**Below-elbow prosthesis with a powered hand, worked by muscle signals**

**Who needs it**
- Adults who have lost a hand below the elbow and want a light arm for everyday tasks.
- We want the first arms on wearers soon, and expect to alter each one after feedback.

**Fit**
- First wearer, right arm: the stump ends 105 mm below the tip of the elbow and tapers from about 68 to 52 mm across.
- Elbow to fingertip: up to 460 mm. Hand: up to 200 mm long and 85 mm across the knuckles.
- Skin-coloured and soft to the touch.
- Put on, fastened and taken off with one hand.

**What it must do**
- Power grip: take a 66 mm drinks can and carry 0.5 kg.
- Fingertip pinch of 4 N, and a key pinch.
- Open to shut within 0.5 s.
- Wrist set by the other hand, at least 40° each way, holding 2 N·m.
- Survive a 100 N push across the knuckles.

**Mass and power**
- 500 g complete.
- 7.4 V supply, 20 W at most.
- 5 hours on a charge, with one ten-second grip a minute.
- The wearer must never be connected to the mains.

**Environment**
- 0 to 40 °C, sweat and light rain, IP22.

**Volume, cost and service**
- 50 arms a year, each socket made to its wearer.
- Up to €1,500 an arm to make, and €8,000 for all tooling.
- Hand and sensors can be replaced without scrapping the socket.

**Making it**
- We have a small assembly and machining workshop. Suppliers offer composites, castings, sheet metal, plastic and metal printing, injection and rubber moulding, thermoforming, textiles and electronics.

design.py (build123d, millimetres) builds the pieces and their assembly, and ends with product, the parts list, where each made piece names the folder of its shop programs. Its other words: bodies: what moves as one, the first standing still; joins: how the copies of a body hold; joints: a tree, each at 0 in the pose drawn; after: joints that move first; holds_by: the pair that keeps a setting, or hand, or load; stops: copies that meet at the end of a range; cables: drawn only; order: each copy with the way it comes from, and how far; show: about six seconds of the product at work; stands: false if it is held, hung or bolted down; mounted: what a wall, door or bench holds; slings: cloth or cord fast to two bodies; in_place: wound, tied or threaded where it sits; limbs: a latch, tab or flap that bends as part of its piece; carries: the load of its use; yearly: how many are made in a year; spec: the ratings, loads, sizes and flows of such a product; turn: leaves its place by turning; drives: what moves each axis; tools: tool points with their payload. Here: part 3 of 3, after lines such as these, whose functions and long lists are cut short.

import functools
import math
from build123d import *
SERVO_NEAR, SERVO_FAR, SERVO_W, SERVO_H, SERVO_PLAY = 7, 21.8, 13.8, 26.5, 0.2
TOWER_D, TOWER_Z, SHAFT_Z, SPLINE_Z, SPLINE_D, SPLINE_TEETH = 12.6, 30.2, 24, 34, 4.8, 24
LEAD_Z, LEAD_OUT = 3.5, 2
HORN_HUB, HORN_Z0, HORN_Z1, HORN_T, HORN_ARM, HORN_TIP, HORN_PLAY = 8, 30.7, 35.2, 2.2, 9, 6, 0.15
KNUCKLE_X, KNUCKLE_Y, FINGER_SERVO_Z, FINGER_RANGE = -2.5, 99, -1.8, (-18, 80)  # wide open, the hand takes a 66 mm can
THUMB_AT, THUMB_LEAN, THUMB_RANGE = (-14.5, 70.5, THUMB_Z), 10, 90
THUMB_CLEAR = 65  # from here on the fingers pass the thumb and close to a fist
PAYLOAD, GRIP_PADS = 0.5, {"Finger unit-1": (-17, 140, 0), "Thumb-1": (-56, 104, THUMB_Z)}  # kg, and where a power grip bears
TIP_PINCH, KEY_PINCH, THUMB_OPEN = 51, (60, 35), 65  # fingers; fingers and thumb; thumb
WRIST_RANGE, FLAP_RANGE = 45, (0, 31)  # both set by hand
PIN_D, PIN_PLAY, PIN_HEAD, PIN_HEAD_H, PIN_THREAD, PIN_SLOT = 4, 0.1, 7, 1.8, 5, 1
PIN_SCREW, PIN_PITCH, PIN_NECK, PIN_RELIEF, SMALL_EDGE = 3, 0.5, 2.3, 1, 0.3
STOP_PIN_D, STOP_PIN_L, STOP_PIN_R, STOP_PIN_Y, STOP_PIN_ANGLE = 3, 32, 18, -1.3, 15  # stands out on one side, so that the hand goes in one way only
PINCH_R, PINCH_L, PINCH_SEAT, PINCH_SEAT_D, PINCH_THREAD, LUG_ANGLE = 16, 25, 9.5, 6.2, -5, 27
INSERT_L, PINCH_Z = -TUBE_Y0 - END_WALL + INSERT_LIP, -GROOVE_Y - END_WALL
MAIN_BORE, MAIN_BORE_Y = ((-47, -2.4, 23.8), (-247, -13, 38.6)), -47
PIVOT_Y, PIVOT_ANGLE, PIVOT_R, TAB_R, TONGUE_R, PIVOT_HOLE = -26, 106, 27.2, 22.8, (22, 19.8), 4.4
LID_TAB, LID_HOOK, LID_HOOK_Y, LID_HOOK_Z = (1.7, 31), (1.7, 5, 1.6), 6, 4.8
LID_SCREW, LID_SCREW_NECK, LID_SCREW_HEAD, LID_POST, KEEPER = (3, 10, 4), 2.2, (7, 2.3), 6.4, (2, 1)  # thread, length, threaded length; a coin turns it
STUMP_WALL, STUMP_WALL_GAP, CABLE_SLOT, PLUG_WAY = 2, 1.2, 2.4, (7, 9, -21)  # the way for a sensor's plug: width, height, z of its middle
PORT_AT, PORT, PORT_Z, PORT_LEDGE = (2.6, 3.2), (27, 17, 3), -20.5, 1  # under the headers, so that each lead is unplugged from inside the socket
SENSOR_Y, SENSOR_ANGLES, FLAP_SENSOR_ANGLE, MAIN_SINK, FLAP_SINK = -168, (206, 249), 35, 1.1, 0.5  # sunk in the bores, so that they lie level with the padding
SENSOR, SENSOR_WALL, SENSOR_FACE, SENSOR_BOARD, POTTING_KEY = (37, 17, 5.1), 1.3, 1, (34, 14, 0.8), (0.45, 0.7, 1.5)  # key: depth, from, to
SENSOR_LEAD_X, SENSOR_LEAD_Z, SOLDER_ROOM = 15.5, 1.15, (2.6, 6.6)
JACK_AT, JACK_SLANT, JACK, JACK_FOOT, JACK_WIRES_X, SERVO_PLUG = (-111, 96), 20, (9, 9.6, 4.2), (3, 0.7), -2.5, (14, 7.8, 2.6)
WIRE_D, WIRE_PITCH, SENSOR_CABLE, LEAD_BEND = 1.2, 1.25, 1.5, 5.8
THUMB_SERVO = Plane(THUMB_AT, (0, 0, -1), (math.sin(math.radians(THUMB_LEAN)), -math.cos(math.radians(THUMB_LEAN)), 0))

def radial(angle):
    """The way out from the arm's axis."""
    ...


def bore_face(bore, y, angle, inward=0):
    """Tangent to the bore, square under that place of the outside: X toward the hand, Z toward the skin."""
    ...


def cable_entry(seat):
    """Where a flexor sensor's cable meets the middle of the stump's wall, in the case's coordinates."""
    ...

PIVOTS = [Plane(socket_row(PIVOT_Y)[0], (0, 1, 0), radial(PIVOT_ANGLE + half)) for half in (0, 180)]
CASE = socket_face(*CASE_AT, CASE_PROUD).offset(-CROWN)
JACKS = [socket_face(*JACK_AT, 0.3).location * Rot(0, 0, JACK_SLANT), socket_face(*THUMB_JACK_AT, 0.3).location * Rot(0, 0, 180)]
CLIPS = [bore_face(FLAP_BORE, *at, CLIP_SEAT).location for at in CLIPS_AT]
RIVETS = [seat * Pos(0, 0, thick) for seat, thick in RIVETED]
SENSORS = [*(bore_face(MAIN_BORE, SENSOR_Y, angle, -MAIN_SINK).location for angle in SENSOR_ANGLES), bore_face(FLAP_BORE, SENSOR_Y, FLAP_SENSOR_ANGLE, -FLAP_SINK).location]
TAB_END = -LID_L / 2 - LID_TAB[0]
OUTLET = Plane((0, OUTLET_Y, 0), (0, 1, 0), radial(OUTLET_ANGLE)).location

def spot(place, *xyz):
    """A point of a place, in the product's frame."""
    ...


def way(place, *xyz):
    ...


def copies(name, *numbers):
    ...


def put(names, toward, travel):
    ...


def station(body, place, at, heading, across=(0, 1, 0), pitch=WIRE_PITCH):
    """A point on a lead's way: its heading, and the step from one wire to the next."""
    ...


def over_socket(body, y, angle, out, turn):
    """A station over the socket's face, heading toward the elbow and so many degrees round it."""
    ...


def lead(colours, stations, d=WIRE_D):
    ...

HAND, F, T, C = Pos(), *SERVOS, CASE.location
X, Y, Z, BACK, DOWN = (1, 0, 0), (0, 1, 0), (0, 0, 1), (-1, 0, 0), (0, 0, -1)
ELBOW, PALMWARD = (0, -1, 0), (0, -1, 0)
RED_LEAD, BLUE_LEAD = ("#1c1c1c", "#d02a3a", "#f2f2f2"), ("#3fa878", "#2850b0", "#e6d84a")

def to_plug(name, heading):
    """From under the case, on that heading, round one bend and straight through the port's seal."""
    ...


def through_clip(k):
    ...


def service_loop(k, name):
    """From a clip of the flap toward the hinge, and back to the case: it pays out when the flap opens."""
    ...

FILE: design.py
def past_stump_wall(seat, name, slant):
    """Behind the end pad, through the wall's window and under the case."""
    entry, z = cable_entry(seat), PLUG_WAY[2]
    return [station("socket", C, entry - Vector(5, 0, -0.2), X), station("socket", C, entry - Vector(0, 0, 5), DOWN), station("socket", C, (entry.X, entry.Y, z + 4), DOWN),
            station("socket", C, (entry.X + 6, entry.Y, z - 2), X), *to_plug(name, (1, slant, 0))]


def at_jack(body, jack):
    """Where a lead enters its plug, and where the jack's own wires leave."""
    return station(body, jack, (SERVO_PLUG[0] - 1, 0, JACK[2] / 2), BACK, Y, 2.54), station(body, jack, (JACK_WIRES_X, 0, 0), DOWN)


def through_outlet(side, end):
    return [station("palm", OUTLET, (side * WIRE_PITCH / 2, 0, z), Z, ELBOW) for z in (7, end)]


(finger_plug, finger_jack), (thumb_plug, thumb_jack) = at_jack("flap", JACKS[0]), at_jack("socket", JACKS[1])
finger_lead = [station("palm", F, (-SERVO_NEAR - LEAD_OUT, 0, LEAD_Z), BACK), station("palm", F, (-13.2, 0, -0.7), DOWN), station("palm", F, (-9, 0, -4.9), X),
               station("palm", F, (5, 0, -4.9), X), station("palm", F, (24, 7, -4.9), X), station("palm", HAND, (6, 50, -6), ELBOW, X),
               station("palm", OUTLET, (8, 0, -1.5), BACK, ELBOW), *through_outlet(-1, 22),
               station("palm", OUTLET, (-6.5, -2, 27), (-1, -0.5, 0), ELBOW), over_socket("socket", -8, 72, 4.5, 0), over_socket("socket", -26, 102, 3.6, 36),
               over_socket("socket", -44, 119, 2.5, 18), over_socket("socket", -64, 124, 2.5, 0), over_socket("socket", -84, 118, 2.5, -16), finger_plug]
flap_jack_lead = [finger_jack, station("flap", JACKS[0], (JACK_WIRES_X + 5, 0, -5.2), X), *through_clip(2), *service_loop(1, "J2")]
thumb_lead = [station("palm", T, (-SERVO_NEAR - LEAD_OUT, 0, LEAD_Z), BACK, Z), station("palm", T, (-13.5, 4.5, LEAD_Z), Y, Z), station("palm", T, (-13.5, 9, LEAD_Z), Y, Z),
              station("palm", T, (-7, 15.5, LEAD_Z + 2), (1, 0, 0.4), Z), station("palm", HAND, (6, 56, 7), ELBOW, X), station("palm", HAND, (5, 40, 1.5), (-0.3, -1, 0), X),
              station("palm", OUTLET, (8, 0, 1), BACK, ELBOW), *through_outlet(1, 23),
              station("palm", OUTLET, (-5.5, -1, 29), (-1, -0.4, 0), ELBOW), over_socket("socket", -8, 86, 2.2, -20), over_socket("flap", -28, 52, 2.5, -35),
              over_socket("flap", -55, 15, 3.5, -35), over_socket("flap", -73, -19, 3.5, -30),
              # its loop under the socket pays out when the wrist is turned or the flap opened
              over_socket("socket", -92, -31, 3, -8), over_socket("socket", -112, -33, 3, -5), over_socket("socket", -120, -44, 3, -90), thumb_plug]
shell_jack_lead = [thumb_jack, station("socket", JACKS[1], (JACK_WIRES_X, 0, -5), DOWN), station("socket", C, (-7, 16, PORT_Z - 9), (0.3, -1, -0.7), (0, -1, 1)), station("socket", C, (0, 6, PORT_Z - 13), (1, -0.8, 0), Z), *to_plug("J3", X)]


def sensor_cable(body, seat, *onward):
    return lead(["#8a8a8a"], [*(station(body, seat, (x, 0, SENSOR_LEAD_Z), X) for x in (SENSOR_LEAD_X, SENSOR[0] / 2 + 1)), *onward], SENSOR_CABLE)


def printed(folder, finish):
    return {"folder": folder, "material": "PA12", "finish": finish}


def bought(name, finish, material, grams, **more):
    return {"bought": name, "finish": finish, "material": material, "grams": grams, **more}


SERVO = "micro servo 28.8 x 13.8 x 30.2, aluminium case, coreless motor, steel gears 400:1, two ball bearings, potentiometer and driver, 6 V 1.5 A, 1.0 N m"
CARBON, SKELETON, TAN, WEBBING = "#1d1d1b plastic", "#2e2e30 plastic", "#d9955a plastic", "#141418 fabric"
ELECTRODES = [copies("Electrode", 3 * k + 1, 3 * k + 2, 3 * k + 3) for k in range(3)]
CONNECTORS = [("Servo header-1", "Servo lead plug-1"), ("Servo header-2", "Servo lead plug-2"), *((f"Sensor header-{k}", f"Sensor plug-{k}") for k in (1, 2, 3))]
ON_TOP, UNDERNEATH = ["Main switch-1", "Teach button-1", "Battery header-1", *copies("Battery contact", 1, 2, 3)], [header for header, _ in CONNECTORS]
BATTERY_HEADER = "battery connector with three leaf contacts at 3 mm, 3.5 A, 10000 cycles"
THUMB_WAY, OUT = tuple(-THUMB_SERVO.z_dir), tuple(CASE.z_dir)


def sensor_steps(k):
    return [{"group": f"sensor {k}", "steps": [{"put": [f"Sensor housing-{k}"]}, put(ELECTRODES[k - 1], way(SENSORS[k - 1], *DOWN), 8),
                                               put(f"Sensor board-{k}", way(SENSORS[k - 1], *DOWN), 8), {"put": [f"Potting-{k}"], "in_place": "poured"}]}]


def close(angle, seconds):
    return {"move": {"fingers": angle, "glove fingers": angle}, "seconds": seconds}


product = {
    "name": "Myoelectric forearm prosthesis with a two-servo hand",
    "yearly": 50,
    "pieces": {
        "Main shell": printed("main_shell", CARBON),
        "Flap": printed("flap", CARBON),
        "Main padding": {"folder": "main_padding", "material": "foam", "finish": "#f0f0f4 foam"},
        "Flap padding": {"folder": "flap_padding", "material": "foam", "finish": "#f0f0f4 foam"},
        "End pad": {"folder": "end_pad", "material": "foam", "finish": "#f0f0f4 foam"},
        "Ring tab": {"folder": "ring_tab", "material": "fabric", "finish": WEBBING},
        "Strap": {"folder": "strap", "material": "fabric", "finish": WEBBING},
        "Strap ring": {"folder": "strap_ring", "material": "stainless steel 304", "finish": "stainless steel"},
        "Socket insert": {"folder": "socket_insert", "material": "aluminium 6061-T6", "finish": "aluminium",
                          "threads": [{"male": False, "d": 3, "pitch": 0.5, "from": [PINCH_R, PINCH_THREAD, PINCH_Z], "to": [PINCH_R, -12, PINCH_Z]}]},
        "Wrist tube": {"folder": "wrist_tube", "material": "acetal (POM)", "finish": "#dcdccb plastic"},
        "Wrist flange": {"folder": "wrist_flange", "material": "acetal (POM)", "finish": "white plastic"},
        "Palm frame": printed("palm_frame", SKELETON),
        "Retainer": printed("retainer", SKELETON),
        "Finger unit": printed("finger_unit", SKELETON),
        "Thumb": printed("thumb", SKELETON),
        "Pivot pin": {"folder": "pivot_pin", "material": "stainless steel 303", "finish": "stainless steel",
                      "threads": [{"male": True, "d": PIN_SCREW, "pitch": PIN_PITCH, "from": [0, 0, -PIN_RELIEF], "to": [0, 0, -PIN_THREAD]}]},
        "Pivot bush": {"folder": "pivot_bush", "material": "acetal (POM)", "finish": "white plastic"},
        "Glove": {"folder": "glove", "material": "silicone", "finish": "#e2b596 rubber"},
        "Case": printed("case", TAN),
        "Lid": printed("lid", TAN),
        "Button cap": printed("button_cap", TAN),
        "Lid gasket": {"folder": "lid_gasket", "material": "foam", "finish": "dark grey foam"},
        "Port seal": {"folder": "port_seal", "material": "silicone", "finish": "dark grey rubber"},
        "Battery pad": {"folder": "battery_pad", "material": "foam", "finish": "dark grey foam"},
        "Controller board": {"folder": "controller_board", "material": "FR4", "finish": "green plastic"},
        "Sensor board": {"folder": "sensor_board", "material": "FR4", "finish": "green plastic"},
        "Sensor housing": printed("sensor_housing", "white plastic"),
        "Electrode": {"folder": "electrode", "material": "silicone", "finish": "black rubber"},  # made conductive with carbon black
        "Servo": bought(SERVO, "black paint", "aluminium 6061-T6", 29.7),
        "Servo output": bought(SERVO, "steel", "alloy steel 42CrMo4", 1.3, threads=[{"male": False, "d": 2, "pitch": 0.4, "from": [0, 0, SPLINE_Z], "to": [0, 0, SPLINE_Z - 6]}]),
        "Horn": bought("servo horn, 24 teeth, 9 mm arm", "black plastic", "acetal (POM)", 0.35),
        "Battery": bought("lithium-ion battery 2S 7.4 V 920 mAh 4C in a hard case 45.4 x 32.5 x 15.1, with protection board and thermistor", "#55585c plastic", "PC", 41),
        "Main switch": bought("sealed slide switch 12.7 x 6.6, IP67, 0.5 A 28 V", "black plastic", "PA6", 1.5),
        "Teach button": bought("tactile switch 6 x 6 x 5.5", "black plastic", "PA6", 0.3),
        "Light pipe": bought("light pipe 3 x 11", "clear", "PC", 0.1),
        "Potting": bought("epoxy potting resin", "black plastic", "resin", 0.9),
        "Battery header": bought(BATTERY_HEADER, "black plastic", "PA6", 0.2),
        "Battery contact": bought(BATTERY_HEADER, "gold", "phosphor bronze", 0.04, flexible=True),
        "Servo header": bought("JST B3B-PH-K socket, 2 A", "white plastic", "PA6", 0.3),
        "Servo lead plug": bought("JST PHR-3 plug, 2 A", "white plastic", "PA6", 0.2),
        "Sensor header": bought("JST BM03B-GHS-TBT socket", "white plastic", "PA6", 0.1),
        "Sensor plug": bought("JST GHR-03V-S plug", "white plastic", "PA6", 0.1),
        "Servo jack": bought("servo socket, 3 pins at 2.54, shrouded, 3 A", "black plastic", "PA6", 0.4),
        "Servo plug": bought("servo plug, 3 poles at 2.54, keyed, 3 A", "black plastic", "PA6", 0.4),
        "Grommet": bought("split cable grommet 4 x 9 x 8", "#b4b4ae rubber", "silicone", 0.5),
        "Cable clip": bought("self-adhesive flat cable clip 4 x 1.5", "white plastic", "PA6", 0.07),
        "Loop tape": bought("loop tape 20 x 42", WEBBING, "fabric", 0.3),
        "Hook tape": bought("hook tape 20 x 40", WEBBING, "fabric", 0.3),
        "Rivet cap": bought("cap of a double-cap rivet 8.5", "nickel", "brass C260", 0.3),
        "Rivet post": bought("post of a double-cap rivet 3 x 7", "nickel", "brass C260", 0.3, set=True),
        "Flap screw": {"bought": "ISO7380 M4x16", "finish": "stainless steel"},
        "Nylon washer": {"bought": "NYLON M4"},
        "Wave washer": bought("wave spring washer 4.3 x 9, free height 1.4, 50 N/mm", "stainless steel", "stainless spring steel 301", 0.1, flexible=True),
        "Lock nut": {"bought": "ISO10511 M4", "finish": "stainless steel"},
        "Pinch screw": {"bought": "ISO4762 M3x25", "finish": "stainless steel"},
        "Disc springs": bought("pack of 14 disc springs 6 x 3.2 x 0.3 as 7 nested pairs in series, free height 5.25, 280 N/mm", "stainless steel", "stainless spring steel 301", 0.7, flexible=True),
        "Wrist screw": {"bought": "ISO4762 M3x20"},
        **{name: {"bought": "ISO7045 M2x5", "finish": "stainless steel"} for name in ("Horn screw", "Ear screw", "Retainer screw")},
        "Board screw": {"bought": "ISO7045 M2x4"},
        "Lid screw": bought("captive panel screw M3 x 10, head 7 with a coin slot", "blackened steel", "stainless steel 303", 0.9,
                            threads=[{"male": True, "d": LID_SCREW[0], "pitch": 0.5, "from": [0, 0, LID_SCREW[2] - LID_SCREW[1]], "to": [0, 0, -LID_SCREW[1]]}]),
        "Keeper ring": {"bought": "ORING 2x1"},
        "Lid insert": {"bought": "INSERT M3x4"},
        "M2 insert": {"bought": "INSERT M2x3"},
        "M3 insert": {"bought": "INSERT M3x5"},
        "Stop pin": bought("grooved pin ISO 8740 3 x 32", "stainless steel", "stainless steel 303", 1.8),
    },
    "bodies": {
        "socket": ["Main shell-1"],
        "flap": ["Flap-1", "Flap padding-1", "Sensor housing-3", "Sensor board-3", "Potting-3", *ELECTRODES[2], "Servo jack-1", "Servo plug-1",
                 *copies("Cable clip", 1, 2, 3), *copies("Lock nut", 1, 2), *copies("Flap screw", 1, 2), *copies("Wave washer", 1, 2)],
        "palm": ["Palm frame-1", "Retainer-1", "Wrist tube-1", "Wrist flange-1", "Grommet-1", "Stop pin-1", "Glove-1", *copies("Servo", 1, 2), *copies("Wrist screw", 1, 2, 3),
                 *copies("M3 insert", 1, 2, 3, 4, 5), *copies("M2 insert", 3, 4, 5, 6, 7, 8), *copies("Ear screw", 1, 2, 3, 4), *copies("Retainer screw", 1, 2),
                 *copies("Pivot pin", 1, 2)],
        "fingers": ["Finger unit-1", "Servo output-1", "Horn-1", *copies("Horn screw", 1, 2), "M2 insert-1", "Pivot bush-1"],
        "thumb": ["Thumb-1", "Servo output-2", "Horn-2", *copies("Horn screw", 3, 4), "M2 insert-2", "Pivot bush-2"],
    },
    # Pivot pins, wrist screws and the pinch screw go in with thread locker, and the horn screws have a nylon patch
    "joins": [
        *[[name, "Main shell-1", "glue"] for name in ("Socket insert-1", "Case-1", "Main padding-1", "Servo jack-2")],
        *[[name, "Flap-1", "glue"] for name in ("Flap padding-1", "Servo jack-1", *copies("Cable clip", 1, 2, 3))],
        *[[name, "Lid-1", "glue"] for name in ("Battery pad-1", "Lid gasket-1", "Light pipe-1")], ["Port seal-1", "Case-1", "press"],
        *[[f"Potting-{k}", f"{name}-{k}", "glue"] for k in (1, 2, 3) for name in ("Sensor housing", "Sensor board")],
        *[join for k in (1, 2) for join in ([f"Nylon washer-{k}", "Main shell-1", "glue"], [f"Lock nut-{k}", "Flap-1", "press"])],
        # End pad and sensors are stuck on with tape that peels off. A sensor is changed whole, with its electrodes, cable and plug
        *[[f"Sensor housing-{k}", shell, "glue"] for k, shell in enumerate(("Main shell-1", "Main shell-1", "Flap-1"), 1)], ["End pad-1", "Main shell-1", "glue"],
        *[[f"Rivet cap-{k}", f"Rivet post-{k}", "crimp"] for k in (1, 2)],
        *[[f"Rivet post-{k}", "Main shell-1", "stake"] for k in (1, 2)], ["Rivet post-1", "Ring tab-1", "stake"],
        ["Strap ring-1", "Ring tab-1", "tie"],
        *[[name, "Strap-1", "sew"] for name in ("Loop tape-1", "Loop tape-2", "Hook tape-1")],
        ["Stop pin-1", "Wrist tube-1", "press"], ["Grommet-1", "Wrist flange-1", "press"],
        ["Pivot bush-1", "Finger unit-1", "press"], ["Pivot bush-2", "Thumb-1", "press"],
        # The inserts are knurled and melted in
        ["M2 insert-1", "Finger unit-1", "press"], ["M2 insert-2", "Thumb-1", "press"],
        *[[name, "Palm frame-1", "press"] for name in copies("M2 insert", 3, 4, 5, 6, 7, 8) + copies("M3 insert", 1, 2, 3, 4, 5)],
        *[[name, "Case-1", "press"] for name in (*copies("M2 insert", 9, 10), "Lid insert-1")],
        *[[name, "Controller board-1", "solder"] for name in ON_TOP + UNDERNEATH],
        # The plugs are held by their contacts and catches, and come out by hand
        *[[plug, header, "press"] for header, plug in CONNECTORS], *[[f"Servo plug-{k}", f"Servo jack-{k}", "press"] for k in (1, 2)],
    ],
    "joints": [
        {"name": "wrist", "type": "hinge", "on": "socket", "moves": "palm", "at": spot(HAND, 0, 0, 0), "axis": Y, "range": [-WRIST_RANGE, WRIST_RANGE],
         "holds_by": ["Socket insert-1", "Wrist tube-1"]},  # the disc springs draw the band round the tube, and the other hand turns it against their friction
        {"name": "fingers", "type": "hinge", "on": "palm", "moves": "fingers", "at": spot(F, 0, 0, HORN_Z0), "axis": Z, "range": FINGER_RANGE,
         "after": {"thumb": THUMB_CLEAR}},
        {"name": "thumb", "type": "hinge", "on": "palm", "moves": "thumb", "at": spot(T, 0, 0, HORN_Z0), "axis": THUMB_WAY, "range": [0, THUMB_RANGE]},
        {"name": "flap", "type": "hinge", "on": "socket", "moves": "flap", "at": spot(PIVOTS[0].location, 0, 0, 0), "axis": tuple(PIVOTS[0].z_dir), "range": FLAP_RANGE,
         "holds_by": ["Wave washer-1", "Main shell-1"]},  # both washers hold its weight; when it is worn, the strap holds it shut on the arm
    ],
    "stops": [*({"joint": "wrist", "at": end, "between": ["Stop pin-1", "Main shell-1"]} for end in (-WRIST_RANGE, WRIST_RANGE)),
              {"joint": "flap", "at": FLAP_RANGE[1], "between": ["Flap-1", "Socket insert-1"]}],
    # The glove is one elastic skin that is fast to palm, thumb and fingers, and folds and stretches between them; the drives' sums count its pull.
    "limbs": [{"name": "glove fingers", "of": "Glove-1", "box": [[-110, 0, -45], [45, 110, 45]], "at": spot(F, 0, 0, 0),
               "axis": Z, "range": FINGER_RANGE}],
    "slings": [["Glove-1", "palm", "thumb"], ["glove fingers", "palm", "fingers"]],
    # Such a servo is sold by its stall torque alone; rated is the half of it with which it tightens a grip
    # The fingers need 0.23 N m for payload and weight, and 0.12 for the glove at the pinch (0.2 at a fist); the thumb 0.18 and 0.07.
    # The fingertips pinch with 4.6 N at the rated torque and 10 N at stall.
    "drives": [{"joint": joint, "by": [f"Servo-{k}", f"Servo output-{k}"], "rated": 0.5, "peak": 1.0, "speed": 330, "brake": False} for k, joint in ((1, "fingers"), (2, "thumb"))],
    "tools": [{"on": digit, "at": spot(HAND, *pad), "payload_kg": PAYLOAD} for digit, pad in GRIP_PADS.items()],
    "carries": [{"on": ["Finger unit-1"], "newtons": 10 * PAYLOAD}],
    # Rails: the battery gives 7.4 V, 3.5 A at its contacts J1, through the 4 A fuse F1 and the load switch Q1 (P-channel, 30 V, 12 A).
    #   The main switch is the stop: it carries only the 0.8 mA that keep Q1 on, and when it opens Q1 cuts both rails, whatever the processor does.
    #   6 V from converter U1, limited to 2.4 A, feeds the servos (1.5 A for one at stall); 3.3 V, 30 mA from regulator U2 feeds processor U3 and the sensors.
    #   The arm has no charging inlet, so nothing can tie the skin to the mains: the pack is changed at the lid, and charged in a charger of its own.
    # Finger servo (motor, potentiometer and driver in its case): black, red and white lead to the jack on the flap, and on through two clips to J2.
    # Thumb servo: green, blue and yellow lead round the flap to the jack on the main shell, and on inside to J3. Neither has a brake.
    #   Shunts R9 and R10 tell the processor each servo's current. A digit tightens on the work with 0.75 A for one second at most; then its
    #   command is eased to 0.3 A, at which the gears' friction still holds 0.6 N m. A servo that stands turns all that it draws into heat,
    #   so the processor sums each servo's heat from the rail's voltage and its shunt. From 30 K on it allows only 0.18 A, which still holds the payload,
    #   and flashes the lamp; at 40 K it switches U1 off. With a grip of both digits for ten seconds each minute, the pack lasts 5 hours.
    # Extensor sensor in the flap: three-core cable through a clip to J4. Flexor sensors in the main shell: behind the end pad to J5 and J6.
    # Both leads from the flap make a loop beside its hinge, ahead of the stump's wall.
    "cables": [
        *lead(RED_LEAD, finger_lead), *lead(RED_LEAD, flap_jack_lead), *lead(BLUE_LEAD, thumb_lead), *lead(BLUE_LEAD, shell_jack_lead),
        *sensor_cable("socket", SENSORS[0], *past_stump_wall(SENSORS[0], "J6", 0.3)),
        *sensor_cable("socket", SENSORS[1], *past_stump_wall(SENSORS[1], "J5", -0.7)),
        *sensor_cable("flap", SENSORS[2], station("flap", SENSORS[2], (30, 0, FLAP_SINK + 1), X), *service_loop(0, "J4")),
    ],
    "order": [
        {"group": "thumb", "steps": [{"put": ["Thumb-1"]}, {"put": ["Pivot bush-2"], "path": [way(T, 0, 0, 7), (0, 0, 20)]}, put("M2 insert-2", way(T, *Z), 8)]},
        {"group": "fingers", "steps": [{"put": ["Finger unit-1"]}, {"put": ["Pivot bush-1"], "path": [(0, 0, 7), (0, -20, 0)]}, put("M2 insert-1", Z, 8)]},
        {"group": "tube", "steps": [{"put": ["Wrist tube-1"]}, put("Stop pin-1", tuple(radial(STOP_PIN_ANGLE)), 38)]},
        {"group": "hand", "steps": [
            {"put": ["Palm frame-1"]},
            put(copies("M3 insert", 1, 2, 3), ELBOW, 8), put("M3 insert-4", DOWN, 16), put("M3 insert-5", THUMB_WAY, 40),
            put(copies("M2 insert", 3, 4), Z, 25), put(copies("M2 insert", 5, 6), way(T, *Z), 35), put(copies("M2 insert", 7, 8), BACK, 25),
            put(["Servo-2", "Servo output-2"], way(T, *PALMWARD), 25), put(copies("Ear screw", 3, 4), way(T, *Z), 35),
            put(["Servo-1", "Servo output-1"], BACK, 35), put(copies("Ear screw", 1, 2), Z, 25),
            put("Retainer-1", BACK, 25), put(copies("Retainer screw", 1, 2), BACK, 20),
            put("@thumb", way(T, *PALMWARD), 25), put("Horn-2", way(T, *Z), 22), put(copies("Horn screw", 3, 4), way(T, *Z), 22), put("Pivot pin-2", THUMB_WAY, 45),
            put("@fingers", Y, 30), put("Horn-1", Z, 10), put(copies("Horn screw", 1, 2), Z, 10), put("Pivot pin-1", DOWN, 16),
            put("Wrist flange-1", ELBOW, 10), put("@tube", ELBOW, 10), put(copies("Wrist screw", 1, 2, 3), ELBOW, 55), put("Grommet-1", way(OUTLET, *Z), 12),
            put("Glove-1", Y, 190)]},  # stretched over digits and palm, with the leads drawn through its opening
        *sensor_steps(1), *sensor_steps(2), *sensor_steps(3),
        {"group": "ring tab", "steps": [{"put": ["Strap ring-1"]}, {"put": ["Ring tab-1"], "in_place": "threaded"}]},
        {"group": "strap", "steps": [{"put": ["Strap-1"]}, put(copies("Loop tape", 1, 2), DOWN, 6), put("Hook tape-1", Z, 6)]},
        # Each jack's lead goes through its slot plug first; then the jack is stuck over the slot.
        {"group": "flap", "steps": [{"put": ["Flap-1"]}, put("Flap padding-1", way(SENSORS[2], *Z), 60), put("@sensor 3", way(SENSORS[2], *Z), 45),
                                    put("Servo jack-1", way(JACKS[0], *Z), 10), *(put(f"Cable clip-{k}", way(clip, *Z), 20) for k, clip in enumerate(CLIPS, 1)),
                                    *({"put": [f"Lock nut-{k}"], "path": [tuple(-pivot.z_dir * 12), tuple(radial(PIVOT_ANGLE + 90) * 30)]} for k, pivot in enumerate(PIVOTS, 1))]},
        *[{"group": f"pivot {k}", "steps": [{"put": [f"Flap screw-{k}"]}, put(f"Wave washer-{k}", tuple(-pivot.z_dir), 18)]} for k, pivot in enumerate(PIVOTS, 1)],
        {"group": "controller", "steps": [{"put": ["Controller board-1"]}, put(ON_TOP, OUT, 16), put(UNDERNEATH, way(C, *DOWN), 10)]},
        {"group": "case", "steps": [{"put": ["Case-1"]}, put([*copies("M2 insert", 9, 10), "Lid insert-1"], OUT, 20),
                                    {"put": ["@controller"], "path": [way(C, -11.5, 0, 0), way(C, 0, 0, 25)]}, put(copies("Board screw", 1, 2), OUT, 20)]},
        {"group": "lid", "steps": [{"put": ["Lid-1"]}, put("Light pipe-1", OUT, 15), put("Button cap-1", way(C, *DOWN), 10),
                                   put(["Keeper ring-1", "Battery pad-1", "Lid gasket-1"], way(C, *DOWN), 10)]},
        {"group": "pinch", "steps": [{"put": ["Pinch screw-1"]}, put("Disc springs-1", Z, 26)]},
        {"put": ["Main shell-1"]},
        {"put": ["Socket insert-1"], "path": [(0, -65, 0), tuple(radial(PIVOT_ANGLE - 65) * 70)]},
        put("@case", OUT, 35), put("Servo jack-2", way(JACKS[1], *Z), 10),
        *[step for k, (group, place) in enumerate(zip(("@ring tab", "@strap"), RIVETS), 1)
          for step in ({"put": [f"Rivet post-{k}"], "path": [way(place, 0, 0, -24), (70, 0, 0)]}, put(group, way(place, *Z), 15), put(f"Rivet cap-{k}", way(place, *Z), 8))],
        put("Main padding-1", way(bore_face(MAIN_BORE, SENSOR_Y, 125).location, *BACK), 210),
        *[{"put": [f"@sensor {k}"], "path": [way(SENSORS[k - 1], 0, 0, 25), (70, 0, 0)]} for k in (1, 2)],
        # The flap lies beside the shell while the leads are plugged in; to change a sensor, its two screws come out again.
        put([plug for _, plug in CONNECTORS], way(C, *DOWN), 45), put("Port seal-1", way(C, *DOWN), 35), put("End pad-1", ELBOW, 120),
        *[{"put": [f"Nylon washer-{k}"], "path": [tuple(-pivot.z_dir * 20), tuple(radial(30) * 50)]} for k, pivot in enumerate(PIVOTS, 1)],
        put("@flap", tuple(radial(PIVOT_ANGLE - 90)), 70), *[put(f"@pivot {k}", tuple(pivot.z_dir), 18) for k, pivot in enumerate(PIVOTS, 1)],
        put("@hand", Y, 30), put("@pinch", DOWN, 45), *[put(f"Servo plug-{k}", way(jack, *X), 12) for k, jack in enumerate(JACKS, 1)],
        put("Battery-1", OUT, 25),
        {"put": ["@lid"], "turn": {"at": spot(C, TAB_END, 0, LID_HOOK_Z + LID_HOOK[2]), "axis": way(C, 0, -1, 0), "angle": 9}, "path": [way(C, 2, 0, 0.3), way(C, 0, 0, 20)]},
        put("Lid screw-1", OUT, 12),
    ],
    "show": [close(FINGER_RANGE[0], 0.4), close(TIP_PINCH, 0.8), {"move": {"wrist": 30}, "seconds": 0.6}, close(0, 0.6), {"move": {"thumb": THUMB_OPEN, "wrist": 0}, "seconds": 0.8},
             close(KEY_PINCH[0], 0.7), {"move": {"thumb": KEY_PINCH[1]}, "seconds": 0.5}, close(0, 0.7),
             {"move": {"thumb": 0, "flap": 12}, "seconds": 0.7}, {"move": {"flap": 0}, "seconds": 0.5}],
    "stands": False,
    "mounted": ["Main shell-1"],  # it is worn on the stump
    "spec": {"grams": 500, "volts": 7.4, "watts": 20, "run_hours": 5, "ip": 22, "loads": [{"joint": "wrist", "newton_metres": 2}]},
}
